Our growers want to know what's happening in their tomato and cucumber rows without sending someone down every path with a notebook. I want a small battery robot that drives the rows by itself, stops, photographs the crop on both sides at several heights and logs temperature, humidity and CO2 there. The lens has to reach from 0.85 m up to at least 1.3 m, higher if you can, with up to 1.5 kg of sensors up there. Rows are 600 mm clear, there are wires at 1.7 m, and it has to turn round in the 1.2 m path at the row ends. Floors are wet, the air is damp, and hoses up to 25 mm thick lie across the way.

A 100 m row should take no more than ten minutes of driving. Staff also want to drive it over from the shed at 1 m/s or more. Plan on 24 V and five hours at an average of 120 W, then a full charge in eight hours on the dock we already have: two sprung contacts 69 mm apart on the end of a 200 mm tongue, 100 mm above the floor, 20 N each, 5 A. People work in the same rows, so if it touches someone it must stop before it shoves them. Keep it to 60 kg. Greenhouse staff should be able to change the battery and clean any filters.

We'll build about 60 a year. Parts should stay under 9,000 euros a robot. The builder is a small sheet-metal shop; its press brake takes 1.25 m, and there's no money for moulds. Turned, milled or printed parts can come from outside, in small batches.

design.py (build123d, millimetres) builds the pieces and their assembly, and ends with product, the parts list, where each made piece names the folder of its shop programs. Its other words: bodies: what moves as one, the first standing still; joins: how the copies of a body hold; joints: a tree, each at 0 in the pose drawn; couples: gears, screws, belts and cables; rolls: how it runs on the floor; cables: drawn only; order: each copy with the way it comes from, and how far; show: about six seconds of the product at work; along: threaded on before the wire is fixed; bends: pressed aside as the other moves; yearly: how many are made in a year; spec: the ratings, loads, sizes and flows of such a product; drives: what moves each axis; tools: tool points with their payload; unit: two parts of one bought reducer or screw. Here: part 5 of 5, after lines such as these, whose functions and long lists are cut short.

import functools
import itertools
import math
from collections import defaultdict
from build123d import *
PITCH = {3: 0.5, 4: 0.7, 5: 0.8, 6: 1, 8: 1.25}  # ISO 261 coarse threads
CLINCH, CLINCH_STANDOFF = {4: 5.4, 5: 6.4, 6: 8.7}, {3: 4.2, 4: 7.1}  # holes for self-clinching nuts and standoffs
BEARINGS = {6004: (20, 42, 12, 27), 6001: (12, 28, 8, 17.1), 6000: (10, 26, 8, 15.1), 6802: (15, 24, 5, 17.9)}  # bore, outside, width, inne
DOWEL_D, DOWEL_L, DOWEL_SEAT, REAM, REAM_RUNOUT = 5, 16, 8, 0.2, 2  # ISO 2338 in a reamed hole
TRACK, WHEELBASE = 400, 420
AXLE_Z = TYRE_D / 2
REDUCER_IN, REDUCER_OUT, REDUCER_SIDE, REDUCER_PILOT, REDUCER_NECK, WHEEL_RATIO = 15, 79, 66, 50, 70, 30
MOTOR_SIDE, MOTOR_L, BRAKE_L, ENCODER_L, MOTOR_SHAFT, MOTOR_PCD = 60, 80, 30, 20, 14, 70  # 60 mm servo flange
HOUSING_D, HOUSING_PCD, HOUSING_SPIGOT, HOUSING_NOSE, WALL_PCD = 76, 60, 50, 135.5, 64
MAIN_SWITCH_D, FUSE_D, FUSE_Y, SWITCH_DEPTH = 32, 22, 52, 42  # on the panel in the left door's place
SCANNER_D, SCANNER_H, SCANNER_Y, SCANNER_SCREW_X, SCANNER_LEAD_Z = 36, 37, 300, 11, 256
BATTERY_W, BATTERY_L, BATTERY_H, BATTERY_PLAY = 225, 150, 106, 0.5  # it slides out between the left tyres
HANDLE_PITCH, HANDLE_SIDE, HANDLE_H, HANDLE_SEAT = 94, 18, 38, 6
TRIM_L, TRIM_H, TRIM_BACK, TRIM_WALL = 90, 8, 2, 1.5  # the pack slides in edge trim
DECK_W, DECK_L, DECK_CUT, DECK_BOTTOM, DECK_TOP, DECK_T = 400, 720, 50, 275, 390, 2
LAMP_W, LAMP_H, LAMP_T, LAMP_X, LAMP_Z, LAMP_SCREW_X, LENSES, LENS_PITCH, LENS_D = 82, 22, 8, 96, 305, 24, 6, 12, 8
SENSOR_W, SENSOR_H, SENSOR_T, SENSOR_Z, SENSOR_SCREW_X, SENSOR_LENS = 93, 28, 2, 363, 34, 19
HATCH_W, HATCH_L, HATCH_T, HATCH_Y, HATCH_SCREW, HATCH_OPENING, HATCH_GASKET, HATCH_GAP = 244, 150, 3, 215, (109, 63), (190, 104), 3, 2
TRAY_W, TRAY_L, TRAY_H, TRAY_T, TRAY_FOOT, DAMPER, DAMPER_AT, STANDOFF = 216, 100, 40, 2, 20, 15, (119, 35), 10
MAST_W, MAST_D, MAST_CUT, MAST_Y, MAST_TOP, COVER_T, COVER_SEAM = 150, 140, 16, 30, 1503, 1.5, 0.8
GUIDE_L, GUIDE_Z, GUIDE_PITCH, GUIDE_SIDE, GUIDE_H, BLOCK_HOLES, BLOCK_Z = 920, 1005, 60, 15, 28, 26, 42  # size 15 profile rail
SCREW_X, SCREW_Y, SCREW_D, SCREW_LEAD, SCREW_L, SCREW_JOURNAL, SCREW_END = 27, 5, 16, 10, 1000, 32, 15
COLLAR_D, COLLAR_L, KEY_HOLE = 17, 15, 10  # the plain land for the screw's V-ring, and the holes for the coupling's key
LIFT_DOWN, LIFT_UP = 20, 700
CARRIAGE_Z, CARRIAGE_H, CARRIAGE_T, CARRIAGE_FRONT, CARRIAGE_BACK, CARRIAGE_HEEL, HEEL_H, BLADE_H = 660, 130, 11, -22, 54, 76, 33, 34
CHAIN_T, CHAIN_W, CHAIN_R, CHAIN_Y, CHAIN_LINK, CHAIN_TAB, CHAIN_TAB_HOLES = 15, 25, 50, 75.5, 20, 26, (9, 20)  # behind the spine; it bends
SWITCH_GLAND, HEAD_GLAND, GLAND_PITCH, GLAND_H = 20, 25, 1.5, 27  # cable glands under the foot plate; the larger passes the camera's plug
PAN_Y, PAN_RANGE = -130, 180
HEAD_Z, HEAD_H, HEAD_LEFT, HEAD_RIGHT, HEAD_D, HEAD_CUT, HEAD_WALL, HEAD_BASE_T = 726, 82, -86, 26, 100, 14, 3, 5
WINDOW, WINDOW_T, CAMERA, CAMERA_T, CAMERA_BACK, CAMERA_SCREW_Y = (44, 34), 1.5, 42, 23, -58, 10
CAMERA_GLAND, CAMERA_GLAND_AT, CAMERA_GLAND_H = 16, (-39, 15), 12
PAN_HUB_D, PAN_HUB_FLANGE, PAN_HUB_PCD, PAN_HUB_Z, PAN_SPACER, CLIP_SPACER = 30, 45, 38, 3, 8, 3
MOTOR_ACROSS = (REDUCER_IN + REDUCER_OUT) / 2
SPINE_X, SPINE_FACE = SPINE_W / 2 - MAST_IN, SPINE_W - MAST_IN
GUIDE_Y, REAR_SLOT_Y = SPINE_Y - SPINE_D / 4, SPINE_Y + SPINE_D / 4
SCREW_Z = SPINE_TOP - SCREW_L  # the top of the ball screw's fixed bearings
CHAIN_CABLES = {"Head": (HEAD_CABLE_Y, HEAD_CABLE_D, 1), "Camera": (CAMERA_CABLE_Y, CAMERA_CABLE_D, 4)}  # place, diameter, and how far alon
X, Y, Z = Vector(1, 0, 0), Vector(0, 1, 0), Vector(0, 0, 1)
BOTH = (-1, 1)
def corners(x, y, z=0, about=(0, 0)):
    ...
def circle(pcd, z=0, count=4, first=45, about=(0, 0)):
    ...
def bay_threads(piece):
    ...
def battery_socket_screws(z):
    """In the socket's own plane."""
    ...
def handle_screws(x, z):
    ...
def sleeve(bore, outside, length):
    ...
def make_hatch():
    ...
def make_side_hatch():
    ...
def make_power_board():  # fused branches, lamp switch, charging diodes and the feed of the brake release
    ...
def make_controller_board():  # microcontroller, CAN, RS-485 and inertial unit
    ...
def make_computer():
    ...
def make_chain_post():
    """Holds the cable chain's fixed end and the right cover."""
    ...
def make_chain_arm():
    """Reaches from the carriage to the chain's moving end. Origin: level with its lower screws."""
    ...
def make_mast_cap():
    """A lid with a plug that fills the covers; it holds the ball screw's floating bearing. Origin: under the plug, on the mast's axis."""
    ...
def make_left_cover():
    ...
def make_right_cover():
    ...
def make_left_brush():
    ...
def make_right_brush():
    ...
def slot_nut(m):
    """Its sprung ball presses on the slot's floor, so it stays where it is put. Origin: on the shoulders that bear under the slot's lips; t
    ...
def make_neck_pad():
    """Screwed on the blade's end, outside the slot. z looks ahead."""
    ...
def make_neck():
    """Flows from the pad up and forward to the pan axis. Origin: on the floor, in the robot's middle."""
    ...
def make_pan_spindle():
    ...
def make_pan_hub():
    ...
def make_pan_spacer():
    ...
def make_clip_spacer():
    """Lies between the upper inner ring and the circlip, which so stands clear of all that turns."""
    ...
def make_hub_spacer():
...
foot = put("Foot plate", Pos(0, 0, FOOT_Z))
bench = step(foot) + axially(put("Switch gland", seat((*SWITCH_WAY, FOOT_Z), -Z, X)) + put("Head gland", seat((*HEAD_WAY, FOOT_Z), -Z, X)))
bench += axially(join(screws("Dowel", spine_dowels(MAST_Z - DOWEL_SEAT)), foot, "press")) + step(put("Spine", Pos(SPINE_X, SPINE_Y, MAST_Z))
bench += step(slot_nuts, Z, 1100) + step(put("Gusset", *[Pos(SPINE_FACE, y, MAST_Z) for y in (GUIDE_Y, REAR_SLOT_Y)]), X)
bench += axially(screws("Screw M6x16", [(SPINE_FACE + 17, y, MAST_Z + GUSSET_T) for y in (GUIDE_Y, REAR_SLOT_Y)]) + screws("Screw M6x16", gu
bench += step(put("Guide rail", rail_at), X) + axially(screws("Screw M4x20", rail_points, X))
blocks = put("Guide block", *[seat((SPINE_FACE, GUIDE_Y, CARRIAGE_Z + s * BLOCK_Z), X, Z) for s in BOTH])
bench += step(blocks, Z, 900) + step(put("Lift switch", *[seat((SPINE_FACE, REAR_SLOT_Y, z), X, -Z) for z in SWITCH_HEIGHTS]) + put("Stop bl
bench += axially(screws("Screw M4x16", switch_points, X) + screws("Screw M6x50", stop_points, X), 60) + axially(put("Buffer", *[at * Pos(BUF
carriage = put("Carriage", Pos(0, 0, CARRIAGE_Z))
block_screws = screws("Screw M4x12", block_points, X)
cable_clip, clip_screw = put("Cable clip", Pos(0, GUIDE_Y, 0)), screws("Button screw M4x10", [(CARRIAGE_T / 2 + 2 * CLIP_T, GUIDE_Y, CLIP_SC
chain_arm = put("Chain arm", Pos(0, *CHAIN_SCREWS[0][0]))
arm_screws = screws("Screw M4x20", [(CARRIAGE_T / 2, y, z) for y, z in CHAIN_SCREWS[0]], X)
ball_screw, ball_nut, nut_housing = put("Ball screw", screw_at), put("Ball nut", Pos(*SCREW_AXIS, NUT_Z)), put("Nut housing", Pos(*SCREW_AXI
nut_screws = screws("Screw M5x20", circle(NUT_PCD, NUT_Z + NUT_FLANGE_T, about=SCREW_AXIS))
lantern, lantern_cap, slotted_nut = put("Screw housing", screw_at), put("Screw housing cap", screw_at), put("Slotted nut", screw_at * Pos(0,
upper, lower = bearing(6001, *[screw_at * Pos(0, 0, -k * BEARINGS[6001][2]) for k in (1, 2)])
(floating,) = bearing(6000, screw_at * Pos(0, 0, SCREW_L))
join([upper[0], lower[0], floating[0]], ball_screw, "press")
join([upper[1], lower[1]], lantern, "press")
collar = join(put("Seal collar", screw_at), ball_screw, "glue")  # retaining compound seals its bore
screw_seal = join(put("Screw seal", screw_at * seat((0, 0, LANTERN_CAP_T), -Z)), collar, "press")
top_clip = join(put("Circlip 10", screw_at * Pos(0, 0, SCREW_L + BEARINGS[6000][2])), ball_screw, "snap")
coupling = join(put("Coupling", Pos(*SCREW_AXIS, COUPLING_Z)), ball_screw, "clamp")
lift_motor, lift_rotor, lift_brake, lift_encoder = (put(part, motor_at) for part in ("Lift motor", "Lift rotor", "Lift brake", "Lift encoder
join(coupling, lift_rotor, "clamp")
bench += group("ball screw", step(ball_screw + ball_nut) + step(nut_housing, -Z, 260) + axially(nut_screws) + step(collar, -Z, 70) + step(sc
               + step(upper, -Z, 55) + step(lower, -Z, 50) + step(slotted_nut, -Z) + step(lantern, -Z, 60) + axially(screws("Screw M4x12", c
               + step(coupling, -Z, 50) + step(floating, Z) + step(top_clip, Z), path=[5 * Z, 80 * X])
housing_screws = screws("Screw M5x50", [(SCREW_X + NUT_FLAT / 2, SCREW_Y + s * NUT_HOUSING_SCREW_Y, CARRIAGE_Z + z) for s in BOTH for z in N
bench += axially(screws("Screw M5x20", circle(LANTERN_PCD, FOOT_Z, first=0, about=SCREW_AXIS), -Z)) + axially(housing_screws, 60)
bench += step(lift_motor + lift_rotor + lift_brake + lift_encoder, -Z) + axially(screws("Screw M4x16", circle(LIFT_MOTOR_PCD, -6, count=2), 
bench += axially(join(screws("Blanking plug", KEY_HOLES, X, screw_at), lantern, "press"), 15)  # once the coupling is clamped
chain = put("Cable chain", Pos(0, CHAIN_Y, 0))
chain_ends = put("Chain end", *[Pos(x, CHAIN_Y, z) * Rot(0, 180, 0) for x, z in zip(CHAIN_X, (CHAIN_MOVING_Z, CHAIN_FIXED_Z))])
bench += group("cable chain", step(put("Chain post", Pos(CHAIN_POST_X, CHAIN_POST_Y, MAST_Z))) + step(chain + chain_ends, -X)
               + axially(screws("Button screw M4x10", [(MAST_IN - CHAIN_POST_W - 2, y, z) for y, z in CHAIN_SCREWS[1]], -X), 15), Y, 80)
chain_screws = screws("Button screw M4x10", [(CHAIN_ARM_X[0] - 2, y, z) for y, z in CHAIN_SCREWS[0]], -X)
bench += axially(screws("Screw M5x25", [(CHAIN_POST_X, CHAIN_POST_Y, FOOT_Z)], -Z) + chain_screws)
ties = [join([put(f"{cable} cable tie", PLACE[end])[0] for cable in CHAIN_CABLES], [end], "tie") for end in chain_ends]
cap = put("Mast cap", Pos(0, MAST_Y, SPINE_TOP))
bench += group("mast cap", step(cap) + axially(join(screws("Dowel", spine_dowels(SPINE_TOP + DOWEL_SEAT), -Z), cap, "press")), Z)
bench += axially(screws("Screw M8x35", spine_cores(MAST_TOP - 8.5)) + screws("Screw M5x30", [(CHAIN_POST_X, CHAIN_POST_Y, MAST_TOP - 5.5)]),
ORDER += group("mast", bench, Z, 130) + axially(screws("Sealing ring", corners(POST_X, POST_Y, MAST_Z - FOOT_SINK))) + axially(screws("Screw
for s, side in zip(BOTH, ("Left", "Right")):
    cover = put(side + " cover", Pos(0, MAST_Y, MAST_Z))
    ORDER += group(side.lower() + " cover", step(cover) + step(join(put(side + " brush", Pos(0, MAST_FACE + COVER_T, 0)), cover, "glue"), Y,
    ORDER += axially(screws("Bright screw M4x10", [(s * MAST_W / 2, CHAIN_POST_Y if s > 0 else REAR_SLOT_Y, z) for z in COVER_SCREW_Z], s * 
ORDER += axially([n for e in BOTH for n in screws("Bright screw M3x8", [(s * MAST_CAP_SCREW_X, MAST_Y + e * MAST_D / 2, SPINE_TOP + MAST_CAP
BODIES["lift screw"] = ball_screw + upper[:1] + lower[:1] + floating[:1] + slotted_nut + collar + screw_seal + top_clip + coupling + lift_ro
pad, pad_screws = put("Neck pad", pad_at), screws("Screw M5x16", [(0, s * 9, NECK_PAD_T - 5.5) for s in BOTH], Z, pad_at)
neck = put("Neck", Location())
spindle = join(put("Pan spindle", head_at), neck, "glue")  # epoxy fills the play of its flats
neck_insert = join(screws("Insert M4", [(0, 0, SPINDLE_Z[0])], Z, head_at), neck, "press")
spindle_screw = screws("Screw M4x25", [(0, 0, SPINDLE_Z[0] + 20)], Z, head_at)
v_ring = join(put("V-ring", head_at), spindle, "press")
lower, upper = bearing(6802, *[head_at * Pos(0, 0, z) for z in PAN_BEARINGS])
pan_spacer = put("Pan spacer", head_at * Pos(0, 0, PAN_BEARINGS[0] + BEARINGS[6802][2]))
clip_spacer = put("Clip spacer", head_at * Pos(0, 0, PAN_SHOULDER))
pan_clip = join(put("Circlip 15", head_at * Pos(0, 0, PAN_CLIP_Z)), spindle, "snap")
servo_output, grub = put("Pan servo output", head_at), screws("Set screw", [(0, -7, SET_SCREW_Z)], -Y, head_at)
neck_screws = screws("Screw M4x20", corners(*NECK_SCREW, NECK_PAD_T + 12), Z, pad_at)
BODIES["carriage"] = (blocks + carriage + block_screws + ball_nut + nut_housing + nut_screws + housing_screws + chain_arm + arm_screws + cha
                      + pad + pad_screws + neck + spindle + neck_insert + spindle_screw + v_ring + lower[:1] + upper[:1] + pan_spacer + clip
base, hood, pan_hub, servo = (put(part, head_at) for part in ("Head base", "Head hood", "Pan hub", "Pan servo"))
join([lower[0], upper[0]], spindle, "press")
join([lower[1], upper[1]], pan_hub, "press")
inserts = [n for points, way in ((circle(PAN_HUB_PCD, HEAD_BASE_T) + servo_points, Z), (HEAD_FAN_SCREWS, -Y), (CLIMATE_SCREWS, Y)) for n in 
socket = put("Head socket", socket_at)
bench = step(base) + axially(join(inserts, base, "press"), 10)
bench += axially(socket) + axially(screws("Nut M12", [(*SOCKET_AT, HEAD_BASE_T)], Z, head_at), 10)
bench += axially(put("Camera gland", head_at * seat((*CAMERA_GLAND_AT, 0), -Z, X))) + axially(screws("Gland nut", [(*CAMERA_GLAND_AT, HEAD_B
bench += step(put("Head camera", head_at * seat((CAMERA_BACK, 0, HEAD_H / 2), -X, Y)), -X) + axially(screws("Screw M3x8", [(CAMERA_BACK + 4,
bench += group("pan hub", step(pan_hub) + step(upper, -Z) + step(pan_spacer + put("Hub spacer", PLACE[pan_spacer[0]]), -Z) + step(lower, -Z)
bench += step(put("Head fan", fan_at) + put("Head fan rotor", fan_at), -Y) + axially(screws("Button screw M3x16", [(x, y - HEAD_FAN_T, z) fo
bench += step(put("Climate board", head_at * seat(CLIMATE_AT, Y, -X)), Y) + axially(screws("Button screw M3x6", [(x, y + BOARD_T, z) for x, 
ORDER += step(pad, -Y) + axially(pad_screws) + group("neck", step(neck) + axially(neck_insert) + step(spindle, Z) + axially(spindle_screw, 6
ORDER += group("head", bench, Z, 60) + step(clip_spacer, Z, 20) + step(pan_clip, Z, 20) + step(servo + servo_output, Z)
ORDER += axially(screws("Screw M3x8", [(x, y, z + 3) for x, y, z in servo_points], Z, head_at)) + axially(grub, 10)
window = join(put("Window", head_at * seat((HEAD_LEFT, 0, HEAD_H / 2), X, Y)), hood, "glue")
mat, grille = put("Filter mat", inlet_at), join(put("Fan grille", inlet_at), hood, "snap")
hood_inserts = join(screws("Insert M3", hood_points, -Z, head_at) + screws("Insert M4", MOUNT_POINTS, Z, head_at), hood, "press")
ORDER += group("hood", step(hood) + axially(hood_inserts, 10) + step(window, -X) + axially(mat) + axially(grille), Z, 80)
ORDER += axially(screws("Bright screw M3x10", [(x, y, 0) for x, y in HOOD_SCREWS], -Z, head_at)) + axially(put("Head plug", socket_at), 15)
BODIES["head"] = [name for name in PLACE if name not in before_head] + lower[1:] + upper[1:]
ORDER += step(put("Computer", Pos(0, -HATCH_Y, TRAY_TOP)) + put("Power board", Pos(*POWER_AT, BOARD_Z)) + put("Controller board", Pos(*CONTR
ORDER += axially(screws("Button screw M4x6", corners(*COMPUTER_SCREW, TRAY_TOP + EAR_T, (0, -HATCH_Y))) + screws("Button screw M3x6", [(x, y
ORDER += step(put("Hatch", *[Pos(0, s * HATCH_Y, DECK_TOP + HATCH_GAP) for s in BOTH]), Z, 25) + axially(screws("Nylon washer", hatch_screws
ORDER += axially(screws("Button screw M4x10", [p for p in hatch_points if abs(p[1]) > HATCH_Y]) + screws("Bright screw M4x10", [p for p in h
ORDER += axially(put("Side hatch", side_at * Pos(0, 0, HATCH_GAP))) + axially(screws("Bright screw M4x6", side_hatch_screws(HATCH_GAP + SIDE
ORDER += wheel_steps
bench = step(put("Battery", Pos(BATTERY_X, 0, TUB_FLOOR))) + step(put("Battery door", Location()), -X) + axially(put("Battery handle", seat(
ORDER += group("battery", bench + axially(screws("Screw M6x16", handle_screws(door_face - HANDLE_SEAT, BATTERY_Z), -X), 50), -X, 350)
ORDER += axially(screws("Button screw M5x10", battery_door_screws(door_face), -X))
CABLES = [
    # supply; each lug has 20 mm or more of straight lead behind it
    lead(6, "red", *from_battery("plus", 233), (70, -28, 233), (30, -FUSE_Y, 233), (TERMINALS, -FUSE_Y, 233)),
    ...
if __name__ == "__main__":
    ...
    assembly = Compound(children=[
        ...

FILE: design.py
        *copies("Chain post", make_chain_post()),  # Chain post
        *copies("Chain arm", make_chain_arm()),  # Chain arm
        *copies("Mast cap", make_mast_cap()),  # Mast cap
        *copies("Left cover", make_left_cover()),  # Left cover
        *copies("Left brush", make_left_brush()),  # Left brush
        *copies("Right cover", make_right_cover()),  # Right cover
        *copies("Right brush", make_right_brush()),  # Right brush
        *copies("Neck pad", make_neck_pad()),  # Neck pad
        *copies("Neck", make_neck()),  # Neck
        *copies("Pan spindle", make_pan_spindle()),  # Pan spindle
        *copies("V-ring", make_v_ring()),  # V-ring
        *copies("Pan spacer", make_pan_spacer()),  # Pan spacer
        *copies("Clip spacer", make_clip_spacer()),  # Clip spacer
        *copies("Pan servo output", make_pan_servo_output()),  # Pan servo output
        *copies("Head base", make_head_base()),  # Head base
        *copies("Head hood", make_head_hood()),  # Head hood
        *copies("Pan hub", make_pan_hub()),  # Pan hub
        *copies("Pan servo", make_pan_servo()),  # Pan servo
        *copies("Head socket", make_head_socket()),  # Head socket
        *copies("Camera gland", make_camera_gland()),  # Camera gland
        *copies("Head camera", make_head_camera()),  # Head camera
        *copies("Hub spacer", make_hub_spacer()),  # Hub spacer
        *copies("Head fan", make_head_fan()),  # Head fan
        *copies("Head fan rotor", make_head_fan_rotor()),  # Head fan rotor
        *copies("Climate board", make_climate_board()),  # Climate board
        *copies("Window", make_window()),  # Window
        *copies("Head plug", make_head_plug()),  # Head plug
        *copies("Computer", make_computer()),  # Computer
        *copies("Power board", make_power_board()),  # Power board
        *copies("Controller board", make_controller_board()),  # Controller board
        *copies("Hatch", make_hatch()),  # Hatch
        *copies("Side hatch", make_side_hatch()),  # Side hatch
        *copies("Bearing 6000 inner ring", inner_ring(6000)),  # Bearing 6000 inner ring
        *copies("Bearing 6000 outer ring", outer_ring(6000)),  # Bearing 6000 outer ring
        *copies("Bearing 6001 inner ring", inner_ring(6001)),  # Bearing 6001 inner ring
        *copies("Bearing 6001 outer ring", outer_ring(6001)),  # Bearing 6001 outer ring
        *copies("Bearing 6004 inner ring", inner_ring(6004)),  # Bearing 6004 inner ring
        *copies("Bearing 6004 outer ring", outer_ring(6004)),  # Bearing 6004 outer ring
        *copies("Bearing 6802 inner ring", inner_ring(6802)),  # Bearing 6802 inner ring
        *copies("Bearing 6802 outer ring", outer_ring(6802)),  # Bearing 6802 outer ring
        *copies("Bright screw M3x8", button_screw(3, 8)),  # Bright screw M3x8
        *copies("Bright screw M3x10", button_screw(3, 10)),  # Bright screw M3x10
        *copies("Bright screw M4x6", button_screw(4, 6)),  # Bright screw M4x6
        *copies("Bright screw M4x8", button_screw(4, 8)),  # Bright screw M4x8
        *copies("Bright screw M4x10", button_screw(4, 10)),  # Bright screw M4x10
        *copies("Bright screw M4x30", button_screw(4, 30)),  # Bright screw M4x30
        *copies("Button screw M3x6", button_screw(3, 6)),  # Button screw M3x6
        *copies("Button screw M3x16", button_screw(3, 16)),  # Button screw M3x16
        *copies("Button screw M4x6", button_screw(4, 6)),  # Button screw M4x6
        *copies("Button screw M4x8", button_screw(4, 8)),  # Button screw M4x8
        *copies("Button screw M4x10", button_screw(4, 10)),  # Button screw M4x10
        *copies("Button screw M5x8", button_screw(5, 8)),  # Button screw M5x8
        *copies("Button screw M5x10", button_screw(5, 10)),  # Button screw M5x10
        *copies("Button screw M6x10", button_screw(6, 10)),  # Button screw M6x10
        *copies("Circlip 10", circlip(10)),  # Circlip 10
        *copies("Circlip 15", circlip(15)),  # Circlip 15
        *copies("Circlip 20", circlip(20)),  # Circlip 20
        *copies("Clinch nut M4", clinch_nut(4)),  # Clinch nut M4
        *copies("Clinch nut M5", clinch_nut(5)),  # Clinch nut M5
        *copies("Clinch nut M6", clinch_nut(6)),  # Clinch nut M6
        *copies("Clinch stud", clinch_stud(5, 15)),  # Clinch stud
        *copies("Dowel", dowel(DOWEL_D, DOWEL_L)),  # Dowel
        *copies("Gland nut", hex_nut(CAMERA_GLAND, 19, 3)),  # Gland nut
        *copies("Hatch standoff", sleeve(4, CLINCH_STANDOFF[4], DECK_T + HATCH_GAP)),  # Hatch standoff
        *copies("Insert M3", insert(3)),  # Insert M3
        *copies("Insert M4", insert(4)),  # Insert M4
        *copies("Lock nut M4", lock_nut(4)),  # Lock nut M4
        *copies("Lock nut M5", lock_nut(5)),  # Lock nut M5
        *copies("Nut M12", hex_nut(12, 15, 2.5)),  # Nut M12
        *copies("Nut M16", hex_nut(16, 19, 2.5)),  # Nut M16
        *copies("Nut M22", hex_nut(22, 26, 2.5)),  # Nut M22
        *copies("Nut M32", hex_nut(32, 36, 4)),  # Nut M32
        *copies("Nylon washer", sleeve(4.3, 9, 0.8)),  # Nylon washer
        *copies("Screw M3x8", socket_screw(3, 8)),  # Screw M3x8
        *copies("Screw M4x12", socket_screw(4, 12)),  # Screw M4x12
        *copies("Screw M4x16", socket_screw(4, 16)),  # Screw M4x16
        *copies("Screw M4x20", socket_screw(4, 20)),  # Screw M4x20
        *copies("Screw M4x25", socket_screw(4, 25)),  # Screw M4x25
        *copies("Screw M5x16", socket_screw(5, 16)),  # Screw M5x16
        *copies("Screw M5x20", socket_screw(5, 20)),  # Screw M5x20
        *copies("Screw M5x25", socket_screw(5, 25)),  # Screw M5x25
        *copies("Screw M5x30", socket_screw(5, 30)),  # Screw M5x30
        *copies("Screw M5x50", socket_screw(5, 50)),  # Screw M5x50
        *copies("Screw M6x16", socket_screw(6, 16)),  # Screw M6x16
        *copies("Screw M6x25", socket_screw(6, 25)),  # Screw M6x25
        *copies("Screw M6x50", socket_screw(6, 50)),  # Screw M6x50
        *copies("Screw M8x16", socket_screw(8, 16)),  # Screw M8x16
        *copies("Screw M8x20", socket_screw(8, 20)),  # Screw M8x20
        *copies("Screw M8x30", socket_screw(8, 30)),  # Screw M8x30
        *copies("Screw M8x35", socket_screw(8, 35)),  # Screw M8x35
        *copies("Sealing ring", sleeve(8.2, 12, 1)),  # Sealing ring
        *copies("Set screw", set_screw()),  # Set screw
        *copies("Slot nut M4", slot_nut(4)),  # Slot nut M4
        *copies("Slot nut M6", slot_nut(6)),  # Slot nut M6
        *copies("Standoff", sleeve(3, CLINCH_STANDOFF[3], STANDOFF)),  # Standoff
        *copies("Wheel bolt", wheel_bolt()),  # Wheel bolt
    ])

# ================================================================ product
WHITE, GREY = "#eef1f3 paint", "#c9d0d3 paint"
STEEL, SHEET_STEEL, SHEET_ALUMINIUM, ALUMINIUM = "mild steel S235", "steel DC01", "aluminium 5052-H32", "aluminium 6061-T6"
MADE = {
    "Tub": (STEEL, GREY), "Cross member": (STEEL, GREY), "Front panel": (SHEET_ALUMINIUM, GREY), "Rear panel": (SHEET_ALUMINIUM, GREY), "Pad carrier": (STEEL, GREY),
    "Pad insulator": ("acetal (POM)", "white plastic"), "Charging pad": ("brass C360", "#c98f35 brass"), "Riser side": (SHEET_ALUMINIUM, GREY),
    "Riser door": (SHEET_ALUMINIUM, GREY), "Switch panel": (SHEET_ALUMINIUM, GREY), "Riser panel": (SHEET_ALUMINIUM, GREY), "Bumper shelf": (SHEET_STEEL, WHITE), "Bumper bar": (STEEL, "black paint"),
    "Bumper arm": (STEEL, "black paint"), "Scanner box": (SHEET_ALUMINIUM, WHITE),
    "Battery door": (SHEET_ALUMINIUM, GREY), "Battery clamp": (SHEET_ALUMINIUM, "aluminium"),
    "Bearing housing": (ALUMINIUM, "black anodised aluminium"), "Axle": ("stainless steel 420", "blackened steel"), "Axle washer": ("stainless steel 420", "blackened steel"),
    "Axle spacer": ("stainless steel 304", "stainless steel"), "Housing spacer": (ALUMINIUM, "aluminium"), "Wheel hub": (ALUMINIUM, "black anodised aluminium"),
    "Deck floor": (SHEET_ALUMINIUM, WHITE), "Deck shell": (SHEET_ALUMINIUM, WHITE), "Hatch": (SHEET_ALUMINIUM, WHITE), "Hatch gasket": ("foam", "black foam"),
    "Front skirt": (SHEET_ALUMINIUM, WHITE), "Rear skirt": (SHEET_ALUMINIUM, WHITE), "Side hatch": (SHEET_ALUMINIUM, WHITE), "Side gasket": ("foam", "black foam"),
    "Stop plate": (SHEET_ALUMINIUM, WHITE), "Sensor plate": (SHEET_ALUMINIUM, "#d5dadc paint"), "Sensor gasket": ("rubber EPDM", "black rubber"), "Deck rail": ("aluminium 6063-T6", "aluminium"),
    "Mast post": (ALUMINIUM, "aluminium"), "Electronics tray": (SHEET_ALUMINIUM, "aluminium"),
    "Power board": ("FR4", "green plastic"), "Controller board": ("FR4", "green plastic"), "Climate board": ("FR4", "green plastic"),
    "Foot plate": (ALUMINIUM, WHITE), "Foot gasket": ("foam", "black foam"), "Spine": ("aluminium 6063-T6", "aluminium"), "Chain post": (ALUMINIUM, "aluminium"),
    "Mast cap": (ALUMINIUM, WHITE), "Left cover": (SHEET_ALUMINIUM, WHITE), "Right cover": (SHEET_ALUMINIUM, WHITE), "Stop block": (ALUMINIUM, "aluminium"),
    "Screw housing": (ALUMINIUM, "aluminium"), "Screw housing cap": (ALUMINIUM, "aluminium"), "Carriage": (ALUMINIUM, "black anodised aluminium"),
    "Chain arm": (ALUMINIUM, "aluminium"), "Nut housing": (ALUMINIUM, "aluminium"), "Neck pad": (ALUMINIUM, "aluminium"), "Neck": ("PA12", WHITE), "Pan spindle": ("stainless steel 303", "stainless steel"),
    "Pan hub": (ALUMINIUM, "aluminium"), "Pan spacer": ("stainless steel 303", "stainless steel"), "Hub spacer": (ALUMINIUM, "aluminium"),
    "Clip spacer": ("stainless steel 303", "stainless steel"), "Seal collar": ("stainless steel 303", "stainless steel"),
    "Head hood": ("PA12", WHITE), "Head base": ("PA12", WHITE), "Window": ("acrylic", "clear"),
}

def threads(d, points, way, depth, male=False, pitch=None):
    """Threads of a bought piece that run from the points into the face that looks the given way."""
    return [{"male": male, "d": d, "pitch": pitch or PITCH[d], "from": numbers(p), "to": numbers(Vector(p) - way * depth)} for p in points]


def bought(name, material, finish, grams, *tapped, **more):
    return {"bought": name, "material": material, "finish": finish, "grams": grams, **({"threads": sum(tapped, [])} if tapped else {}), **more}


REDUCER = "right-angle hypoid reducer 30:1, hollow output 18, 20 N m"
WHEEL_MOTOR = "brushless servo motor 60 mm, 24 V 200 W, 0.64 N m, 3000 rpm, with spring brake and encoder"
LIFT_SERVO = "brushless servo motor 40 mm, 24 V 100 W, 0.32 N m, 3000 rpm, shaft seal, with spring brake and absolute encoder"
PAN_SERVO = "geared bus servo 12 V, 345:1 steel gears, 1 N m, absolute encoder"
WHEEL = "pneumatic wheel 10 x 3.50-5, block tread, two-part steel rim"
GUIDE = "profile rail 15, 920 long, corrosion protected, with two blocks, 11.4 kN"
BALL_SCREW = "ball screw and nut 16 x 10, thread 985 long, corrosion protected, with wipers and grease nipple, 10.8 kN"
CHAIN = f"cable drag chain 15 x 25, radius {CHAIN_R}, opening cross bars, with end brackets and tie combs"
PACK = "slide-in LiFePO4 battery pack 25.6 V 30 Ah, 768 Wh, with protection board, 60 A fuse, thermistor, charge gauge on CAN and recessed touch-proof contacts"
PACK_SOCKET = "floating blind-mate connector, two 60 A contacts and a CAN pair, with lead terminals"
LAMP = "surface-mounted lamp 24 V 3 W, six LEDs with lenses, IP67"
STOP = "emergency stop button 16 mm, 26 mm head, twist release, 2 NC"
MAIN = "rotary main switch 48 V 60 A, two poles, 32 mm, IP65"
RESET = "sealed reset button for a 16 mm hole, momentary, 24 V 3 A"
RELEASE = "sealed push button for a 16 mm hole, momentary, 24 V 3 A"
DECK_FAN, SMALL_FAN = "axial fan 60 x 60 x 15, 24 V 2 W", "axial fan 40 x 40 x 10, 12 V 1 W"
ORIGIN = [(0, 0, 0)]
BOUGHT = {
    "Reducer": bought(REDUCER, "aluminium", "aluminium", 700, threads(5, circle(HOUSING_PCD, REDUCER_OUT, first=0), Z, 12),
                      threads(5, [(x, REDUCER_NECK, MOTOR_ACROSS + z) for x, z, _ in circle(MOTOR_PCD)], Y, 12)),
    "Reducer output": bought(REDUCER, "steel", "steel", 320), "Reducer input": bought(REDUCER, "steel", "steel", 160),
    "Wheel motor": bought(WHEEL_MOTOR, "aluminium", "black paint", 620), "Wheel rotor": bought(WHEEL_MOTOR, "steel", "steel", 330),
    "Wheel brake": bought(WHEEL_MOTOR, "steel", "dark grey paint", 300), "Wheel encoder": bought(WHEEL_MOTOR, "PA6", "red plastic", 60),
    "Tyre": bought(WHEEL, "rubber", "#1c1d20 rubber", 1100), "Rim": bought(WHEEL, "steel", "black paint", 680),
    "Lip seal": bought("rotary shaft seal 28 x 42 x 7, type AS, nbr", "rubber", "black rubber", 13),
    "Bore circlip": bought("bore circlip DIN 472 42 x 1.75, groove 44.5 x 1.85", "spring steel", "blackened steel", 5.4),
    "Key": bought("parallel key DIN6885 A 6 x 6 x 32, steel C45", "steel C45", "bright steel", 8.7),
    "Circlip 20": bought("shaft circlip DIN 471 20 x 1.2, groove 19 x 1.3", "spring steel", "blackened steel", 1.3),
    "Circlip 15": bought("shaft circlip DIN 471 15 x 1, groove 14.3 x 1.1", "spring steel", "blackened steel", 0.7),
    "Circlip 10": bought("shaft circlip DIN 471 10 x 1, groove 9.6 x 1.1", "spring steel", "blackened steel", 0.4),
    "Safety edge": bought("safety edge 25 x 45, contact strip in hollow EPDM, 30 overtravel, self-adhesive", "rubber", "#1c1d20 rubber", 235),
    "Tube plug": bought("tube end plug or cap, plug for tube 25 x 25 x 1-2.5", "LDPE", "black plastic", 3.7),
    "Pad lug": bought("crimp ring terminal M4, bare, 2.5 mm2, bent 90 deg", "copper", "tin", 0.7),
    "Scanner": bought("laser scanner for navigation, USB 5 V 2 W, 12 m, open 4 mm lead", "PC", "black plastic", 45, threads(3, [(s * SCANNER_SCREW_X, 0, 0) for s in BOTH], -Z, 6)),
    "Battery": bought(PACK, "ABS", "black plastic", 6500, threads(6, handle_screws(-BATTERY_W / 2, BATTERY_H / 2), -X, 10)),
    "Battery socket": bought(PACK_SOCKET, "PA6", "black plastic", 110, threads(4, battery_socket_screws(0), -Z, 8)),
    "Battery contact": bought(PACK_SOCKET, "copper", "tin", 5.5), "Data contact": bought(PACK_SOCKET, "brass", "brass", 0.6),
    "Battery handle": bought(f"bridge handle, {HANDLE_PITCH} centres, for M6", "PA6", "black plastic", 30),
    "Edge trim": bought(f"self-gripping edge trim clip for 2.5 sheet, {TRIM_L} long", "PVC", "black plastic", 4),
    "Wheel driver": bought("dual brushless servo driver 24 V, 2 x 15 A, 30 A peak, IP54, CAN, two-channel STO, SS1 quick-stop input, safely limited speed with select input, brake chopper, "
                           "brake outputs with a release input that needs no other supply", "aluminium", "black anodised aluminium", 380),
    **{name: bought(f"panel fuse holder 22 mm, IP65, with a {amps} A fuse 10 x 38, 32 V", "PA6", "black plastic", 40, threads(FUSE_D, ORIGIN, Z, 8.5, True, 1))
       for name, amps in (("Fuse holder", 40), ("Logic fuse holder", 10))},
    "Brake resistor": bought("aluminium-housed brake resistor 3.3 ohm, 50 W", "aluminium", "aluminium", 45),
    "Contactor": bought("DC contactor 100 A, 24 V coil 2 W, with mirror contact and 10 ohm precharge stage", "PA6", "grey plastic", 230),
    "Computer": bought("fanless vision computer 12 V 30 W", "aluminium", "black anodised aluminium", 750),
    "Converter": bought("DC-DC converter 24 V to 12 V, 6 A, potted", "aluminium", "aluminium", 110, threads(4, bay_threads("Converter"), -Z, 8)),
    "Router": bought("wireless router 12 V 4 W, two SMA antenna sockets", "steel", "dark grey paint", 170),
    "Antenna": bought("panel antenna 2.4 and 5 GHz, M12 stud, IP67, with a 3 mm coaxial lead", "ASA", "black plastic", 25, threads(12, ORIGIN, Z, 9, True, 1)),
    "Lift driver": bought("brushless servo driver 24 V, 7 A, 20 A peak, CAN, two-channel STO, SS1 quick-stop input, brake output", "aluminium", "black anodised aluminium", 280,
                          threads(4, bay_threads("Lift driver"), -Z, 8)),
    "Safety relay": bought("configurable two-channel safety relay 24 V 3 W, inputs for two stop buttons (manual reset), two edges (automatic reset), an enabling switch and feedback, "
                           "instant and delayed outputs", "PA6", "yellow plastic", 220, threads(4, bay_threads("Safety relay"), -Z, 8)),
    "Damper": bought("rubber buffer mount 15 x 15 M4, two studs 10 mm", "rubber", "black rubber", 8, threads(4, ORIGIN, Z, 10, True), threads(4, [(0, 0, DAMPER)], -Z, 10, True)),
    "Lamp": bought(LAMP, "aluminium", "#22262a paint", 30, threads(3, [(s * LAMP_SCREW_X, 0, 0) for s in BOTH], -Z, LAMP_T - 1)),
    "Lamp lens": bought(LAMP, "PC", "#c4cfc2 plastic", 0.2),
    "Driving camera": bought("USB driving camera 5 V 1 W, sealed lens", "aluminium", "black paint", 60, threads(4, [(s * SENSOR_SCREW_X, 0, 0) for s in BOTH], Z, 8)),
    "Stop switch": bought(STOP, "PA6", "#e8583c plastic", 10, threads(16, ORIGIN, Z, 12, True, 1)), "Stop button": bought(STOP, "PA6", "#c81e32 plastic", 6),
    "Main switch": bought(MAIN, "PA6", "black plastic", 110, threads(MAIN_SWITCH_D, ORIGIN, Z, 8.5, True, 1.5)), "Main knob": bought(MAIN, "PA6", "red plastic", 8),
    "Reset switch": bought(RESET, "stainless steel", "stainless steel", 14, threads(16, ORIGIN, Z, 9, True, 1)), "Reset button": bought(RESET, "PA6", "blue plastic", 0.2),
    "Release switch": bought(RELEASE, "stainless steel", "stainless steel", 14, threads(16, ORIGIN, Z, 9, True, 1)), "Release button": bought(RELEASE, "PA6", "yellow plastic", 0.2),
    "Service socket": bought("M12 panel socket, 8 poles, A-coded, 2 A, with cap", "brass", "nickel", 18, threads(12, ORIGIN, Z, 9, True, 1)),
    "Nut M12": bought("hex lock nut M12x1, 15 across flats, 2.5 high", "brass", "nickel", 2, threads(12, [(0, 0, 2.5)], Z, 2.5, pitch=1)),
    "Nut M16": bought("hex lock nut M16x1, 19 across flats, 2.5 high", "brass", "nickel", 2.5, threads(16, [(0, 0, 2.5)], Z, 2.5, pitch=1)),
    "Nut M22": bought("hex lock nut M22x1, 26 across flats, 2.5 high", "brass", "nickel", 4.5, threads(22, [(0, 0, 2.5)], Z, 2.5, pitch=1)),
    "Nut M32": bought("hex lock nut M32x1.5, 36 across flats, 4 high", "brass", "nickel", 11, threads(32, [(0, 0, 4)], Z, 4, pitch=1.5)),
    "Gland nut": bought("hex lock nut M16x1.5, 19 across flats, 3 high", "brass", "nickel", 3, threads(CAMERA_GLAND, [(0, 0, 3)], Z, 3, pitch=GLAND_PITCH)),
    "Filter frame": bought("frame for a 64 mm filter mat, screw holes at 50", "ABS", "light grey plastic", 20),
    "Filter mat": bought("washable filter mat G3, 64 x 64 x 6", "foam", "black foam", 1),
    "Fan grille": bought("snap-on louvred grille for the filter frame, IP54", "ABS", "light grey plastic", 22),
    "Deck fan": bought(DECK_FAN, "PBT", "black plastic", 22), "Deck fan rotor": bought(DECK_FAN, "PBT", "dark grey plastic", 14),
    "Head fan": bought(SMALL_FAN, "PBT", "black plastic", 10), "Head fan rotor": bought(SMALL_FAN, "PBT", "black plastic", 7),
    "Left brush": bought("strip brush 14 mm, nylon in a self-adhesive holder, left", "PA6", "#232a36 plastic", 60, flexible=True),
    "Right brush": bought("strip brush 14 mm, nylon in a self-adhesive holder, right", "PA6", "#14181f plastic", 60, flexible=True),
    "Guide rail": bought(GUIDE, "bearing steel", "ground steel", 1330),
    "Guide block": bought(GUIDE, "bearing steel", "ground steel", 180, threads(4, corners(BLOCK_HOLES / 2, BLOCK_HOLES / 2, GUIDE_H), Z, 5)),
    **{f"Slot nut M{m}": bought(f"T-slot nut for profile, slot 8, M{m}, drop-in with ball, steel", "mild steel", "zinc steel", 14.7, threads(m, [(0, 0, 1.2)], Z, 7.6)) for m in (4, 6)},
    "Gusset": bought("corner bracket 25 x 25 x 20 for slot 8 profile", "aluminium", "aluminium", 15),
    "Buffer": bought("rubber foot with stud 15 x 10, M4 x 10, 9 kg", "rubber", "black rubber", 4, threads(4, ORIGIN, Z, 10, True)),
    "Lift switch": bought("inductive proximity switch 24 V, flat, 4 mm range", "PBT", "orange plastic", 18),
    "Ball screw": bought(BALL_SCREW, "bearing steel", "chrome", 1500, threads(12, [(0, 0, -2 * BEARINGS[6001][2])], Z, 15.5, True, 1)),
    "Ball nut": bought(BALL_SCREW, "bearing steel", "grey steel", 241),
    "Slotted nut": bought("self-locking slotted bearing nut GUK M12x1", "steel", "blackened steel", 13, threads(12, ORIGIN, Z, 8, pitch=1)),
    "Coupling": bought("bellows clamp coupling 25 x 32, bores 8 and 10, 2 N m", "aluminium", "aluminium", 32),
    "Lift motor": bought(LIFT_SERVO, "aluminium", "black paint", 300), "Lift rotor": bought(LIFT_SERVO, "steel", "steel", 110),
    "Lift brake": bought(LIFT_SERVO, "steel", "dark grey paint", 180), "Lift encoder": bought(LIFT_SERVO, "PA6", "red plastic", 35),
    "Blanking plug": bought(f"rubber blanking plug for a {KEY_HOLE} mm hole", "rubber", "black rubber", 1),
    "Cable clip": bought("clamping P-clip for a 6.5 and a 4 mm cable, M4", "PA6", "black plastic", 1.5),
    **{f"{cable} cable tie": bought("cable tie 2.5 x 100, nylon, 80 N", "PA6", "black plastic", 0.2, flexible=True) for cable in CHAIN_CABLES},
    "Cable chain": bought(CHAIN, "PA6", "black plastic", 100, flexible=True), "Chain end": bought(CHAIN, "PA6", "black plastic", 3),
    **{name: bought("V-ring seal V-16A, NBR", "rubber", "black rubber", 1) for name in ("V-ring", "Screw seal")},
    "Head camera": bought("colour and depth camera, USB 5 V 2 W", "aluminium", "dark grey paint", 60, threads(3, [(s * CAMERA_SCREW_Y, 0, 0) for s in BOTH], -Z, 5.5)),
    "Pan servo": bought(PAN_SERVO, "PA6", "black plastic", 55), "Pan servo output": bought(PAN_SERVO, "steel", "steel", 12),
    "Head socket": bought("M12 panel socket, 5 poles, A-coded, 4 A", "brass", "nickel", 12, threads(12, ORIGIN, Z, 11, True, 1), threads(12, [(0, 0, 8)], Z, 6, True, 1)),
    "Head plug": bought("M12 cable plug, 5 poles, A-coded, 4 A, moulded", "TPU", "black plastic", 10, threads(12, [(0, 0, 8)], Z, 5.5, pitch=1)),
    "Camera gland": bought("split cable gland M16 x 1.5, low, with strain relief for a 4 mm cable", "PA6", "white plastic", 5, threads(CAMERA_GLAND, ORIGIN, Z, 2 * HEAD_BASE_T, True, GLAND_PITCH)),
    "Panel grommet": bought("split rubber grommet for an 8 mm hole, 4 mm cable, 1.5 mm panel", "rubber", "black rubber", 0.4),
    **{name: bought(f"cable gland M{m} x 1.5, nylon, IP68, split seal for {leads}", "PA6", "light grey plastic", grams, threads(m, ORIGIN, Z, 8, True, GLAND_PITCH))
       for name, m, grams, leads in (("Switch gland", SWITCH_GLAND, 13, "three 3 mm cables"), ("Head gland", HEAD_GLAND, 20, "a 6.5 and a 4 mm cable"))},
    "Sealing ring": bought("flat sealing ring DIN 7603 8 x 12 x 1, aluminium, for M8", "aluminium", "aluminium", 0.2),
    **{f"Bearing {n} {ring} ring": {"bought": f"BEARING {n}"} for n in BEARINGS for ring in ("inner", "outer")},
    # Black screws are zinc-nickel plated. Every screw in metal is set with thread lock, which the joins list for the axles' end screws only
    **{name: {"bought": "ISO4762 " + name.split()[-1], "finish": "black steel"} for name in COPIES if name.startswith("Screw M")},
    **{name: {"bought": "ISO7380 " + name.split()[-1], "finish": "black steel"} for name in COPIES if name.startswith("Button screw")},
    **{name: {"bought": "ISO7380 " + name.split()[-1], "finish": "stainless steel"} for name in COPIES if name.startswith("Bright screw")},
    "Wheel bolt": {"bought": "ISO4017 M8x16"}, "Set screw": {"bought": "ISO4026 M3x4"}, "Dowel": {"bought": f"ISO2338 {DOWEL_D}x{DOWEL_L}"},
    "Lock nut M4": {"bought": "ISO10511 M4"}, "Lock nut M5": {"bought": "ISO7040 M5"}, "Nylon washer": {"bought": "NYLON M4"},
    **{f"Clinch nut M{m}": {"bought": f"CLINCH M{m}"} for m in CLINCH}, "Clinch stud": {"bought": "STUD M5x15"},
    "Standoff": {"bought": f"STANDOFF M3x{STANDOFF}"}, "Hatch standoff": {"bought": f"STANDOFF M4x{DECK_T + HATCH_GAP}"},
    "Insert M3": {"bought": "INSERT M3x4"}, "Insert M4": {"bought": "INSERT M4x6"},
}

product = {
    "name": "Greenhouse crop monitoring robot",
    "yearly": 60,
    "pieces": {**{name: {"folder": name.lower().replace(" ", "_"), "material": material, "finish": finish} for name, (material, finish) in MADE.items()}, **BOUGHT},
    "bodies": BODIES,
    "joins": JOINS,

    "joints": [
        *[{"name": name, "type": "hinge", "on": "frame", "moves": name, "at": [s * TRACK / 2, y, AXLE_Z], "axis": [1, 0, 0]} for name, (s, y) in WHEELS.items()],
        *[{"name": name + " rotor", "type": "hinge", "on": "frame", "moves": name + " rotor", "at": [s * MOTOR_ACROSS, y, AXLE_Z + REDUCER_NECK], "axis": [0, 0, 1]} for name, (s, y) in WHEELS.items()],
        {"name": "lift", "type": "slide", "on": "frame", "moves": "carriage", "at": [SPINE_FACE + GUIDE_SIDE, GUIDE_Y, CARRIAGE_Z], "axis": [0, 0, 1], "range": [-LIFT_DOWN, LIFT_UP]},
        {"name": "lift screw", "type": "hinge", "on": "frame", "moves": "lift screw", "at": [*SCREW_AXIS, SCREW_Z], "axis": [0, 0, 1]},
        {"name": "pan", "type": "hinge", "on": "carriage", "moves": "head", "at": [0, PAN_Y, HEAD_Z + PAN_HUB_Z], "axis": [0, 0, 1], "range": [0, PAN_RANGE]},  # from the left row to the right one
    ],
    "couples": [
        *[{"follows": name + " rotor", "drive": name, "ratio": WHEEL_RATIO * s, "between": WHEEL_DRIVES[name]["gears"], "unit": True} for name, (s, _) in WHEELS.items()],
        {"follows": "lift screw", "drive": "lift", "ratio": -360 / SCREW_LEAD, "between": ball_screw + ball_nut, "unit": True},
    ],
    "drives": [
        *[{"joint": name, "by": drive["by"], "rated": 16, "peak": 30, "speed": 600, "brake": True} for name, drive in WHEEL_DRIVES.items()],  # 0.64 N m x 30 x 0.85; the drivers cap the peak, which could reach 40
        {"joint": "lift", "by": lift_motor + lift_rotor, "rated": 170, "peak": 500, "speed": 100, "brake": True},  # 0.32 N m on a 10 mm lead
        {"joint": "pan", "by": servo + servo_output, "rated": 1, "peak": 1.8, "speed": 60},  # the peak is set by its 2 A supply
    ],
    "tools": [{"on": "Head camera-1", "at": [CAMERA_BACK - CAMERA_T, PAN_Y, HEAD_Z + HEAD_H / 2], "payload_kg": 1.5}],
    "rolls": {"along": [0, -1, 0], "wheels": [[name, drive["tyre"]] for name, drive in WHEEL_DRIVES.items()]},
    "bends": [*[[bristles, blade] for bristles in ("Left brush-1", "Right brush-1") for blade in carriage + pad_screws], *[[chain[0], end] for end in chain_ends[:1] + chain_screws]],
    # 25.6 V, 40 A, in 10 mm2: battery, the pins of its socket, fuse, main switch; battery minus is the common return. The pack reports its charge on CAN, and at 10% the computer shuts down.
    # Drive rail, 25.6 V, behind the contactor, which first charges the drivers through 10 ohm (2.6 A): two wheel drivers (15 A a motor, 30 A peak) and, looped on
    #   from the rear one in 2 x 4 mm2, the lift driver (7 A, 20 A peak). Peak torque is for low speeds: the controller keeps their draw from the battery under 40 A.
    #   Each motor has a dark grey cable for its phases and its brake (wheels 3 x 2.5 mm2, lift 3 x 1.5 mm2), and a green one for its encoder, to its own driver.
    #   Purple CAN links controller, drivers and battery. Above 30.5 V the rear driver's chopper puts the braking energy into the resistor (280 W, 60 J a stop).
    # Logic rail, 25.6 V, 8 A, behind its own 10 A fuse at the main switch, then through the power board's fuses: converter, safety relay with both edges
    #   and the contactor's coil, controller with the three lift switches, two lamps, two deck fans.
    # 12 V, 6 A, from the converter: computer and router, which has a coaxial lead to each antenna. The computer's USB feeds 5 V to both cameras and both scanners.
    # 12 V, 2 A, from the controller board behind a delayed contact of the safety relay, up the black head cable with RS-485: climate board, and from there pan servo and head fan.
    # Stop circuit, yellow: both stop buttons, both edges, the enabling switch at the service socket, the contactor's mirror contact and the reset button go to the safety relay.
    #   Its instant outputs open the SS1 input of all three drivers, by leads beside those for STO, and GO on the controller: within 0.05 s the drivers brake at 0.25 g,
    #   under half of what lifts the rear wheels, and the pan servo holds. After 0.6 s the delayed outputs take both STO channels from all three drivers and drop
    #   contactor and head; all five brakes close. From full speed the robot stands after 0.05 + 1.31 / 2.45 = 0.58 s. A welded contactor bars the reset.
    #   A stop button latches until the reset button is pressed. An edge resets itself 2 s after it is free again, so that the patrol goes on.
    # Speed: unattended, in the rows and into the dock, the wheel drivers' safe speed limit is 0.25 m/s. The robot then stands within 0.25 x 0.05 + 0.25^2 / (2 x 2.45) = 25 mm,
    #   inside an edge's 30 mm of overtravel. The relay lifts the limit to 1.31 m/s only while someone holds the enabling switch of a pendant at the service socket.
    #   The scanners have no safety rating and no part in this circuit: by them the computer steers, halts for what is in the way, goes on again, and finds the dock.
    #   The dock's tongue reaches the pads under the bumper, so nothing has to be muted.
    # Lift and pan stop when their motors meet more than the normal load; the limit is still to be set by test.
    # Brake release, 2 A, ahead of the contactor, to the rear wheel driver and on to the front one: while the yellow button is held, the four wheel brakes are fed from
    #   the logic rail or, if the pack is flat, from 24 V at the service socket, and the robot can be pushed. The lift's brake stays shut.
    # Charging, 29.2 V, 5 A, 7.1 hours after 600 Wh, or 7.9 from empty if the rest takes under 1.2 A: pads, the main switch's second pole, and the power board's diodes and fuse. It needs no logic, so a flat pack charges,
    #   and the pack can't feed the pads. From empty, the computer shuts down on the dock, and the controller wakes it when the pack's gauge reads full.
    "cables": CABLES,
    "order": ORDER,
    "show": [
        {"move": {"roll": 400}, "seconds": 1.2},
        {"move": {"lift": LIFT_UP}, "seconds": 1.8},
        {"move": {"pan": PAN_RANGE}, "seconds": 1.2},
        {"move": {"lift": 0}, "seconds": 1.6},
        {"move": {"pan": 0, "roll": 800}, "seconds": 1.4},
    ],
    "spec": {"grams": 60000, "size": [516, 841, MAST_TOP], "volts": 24, "watts": 120, "run_hours": 5},
}
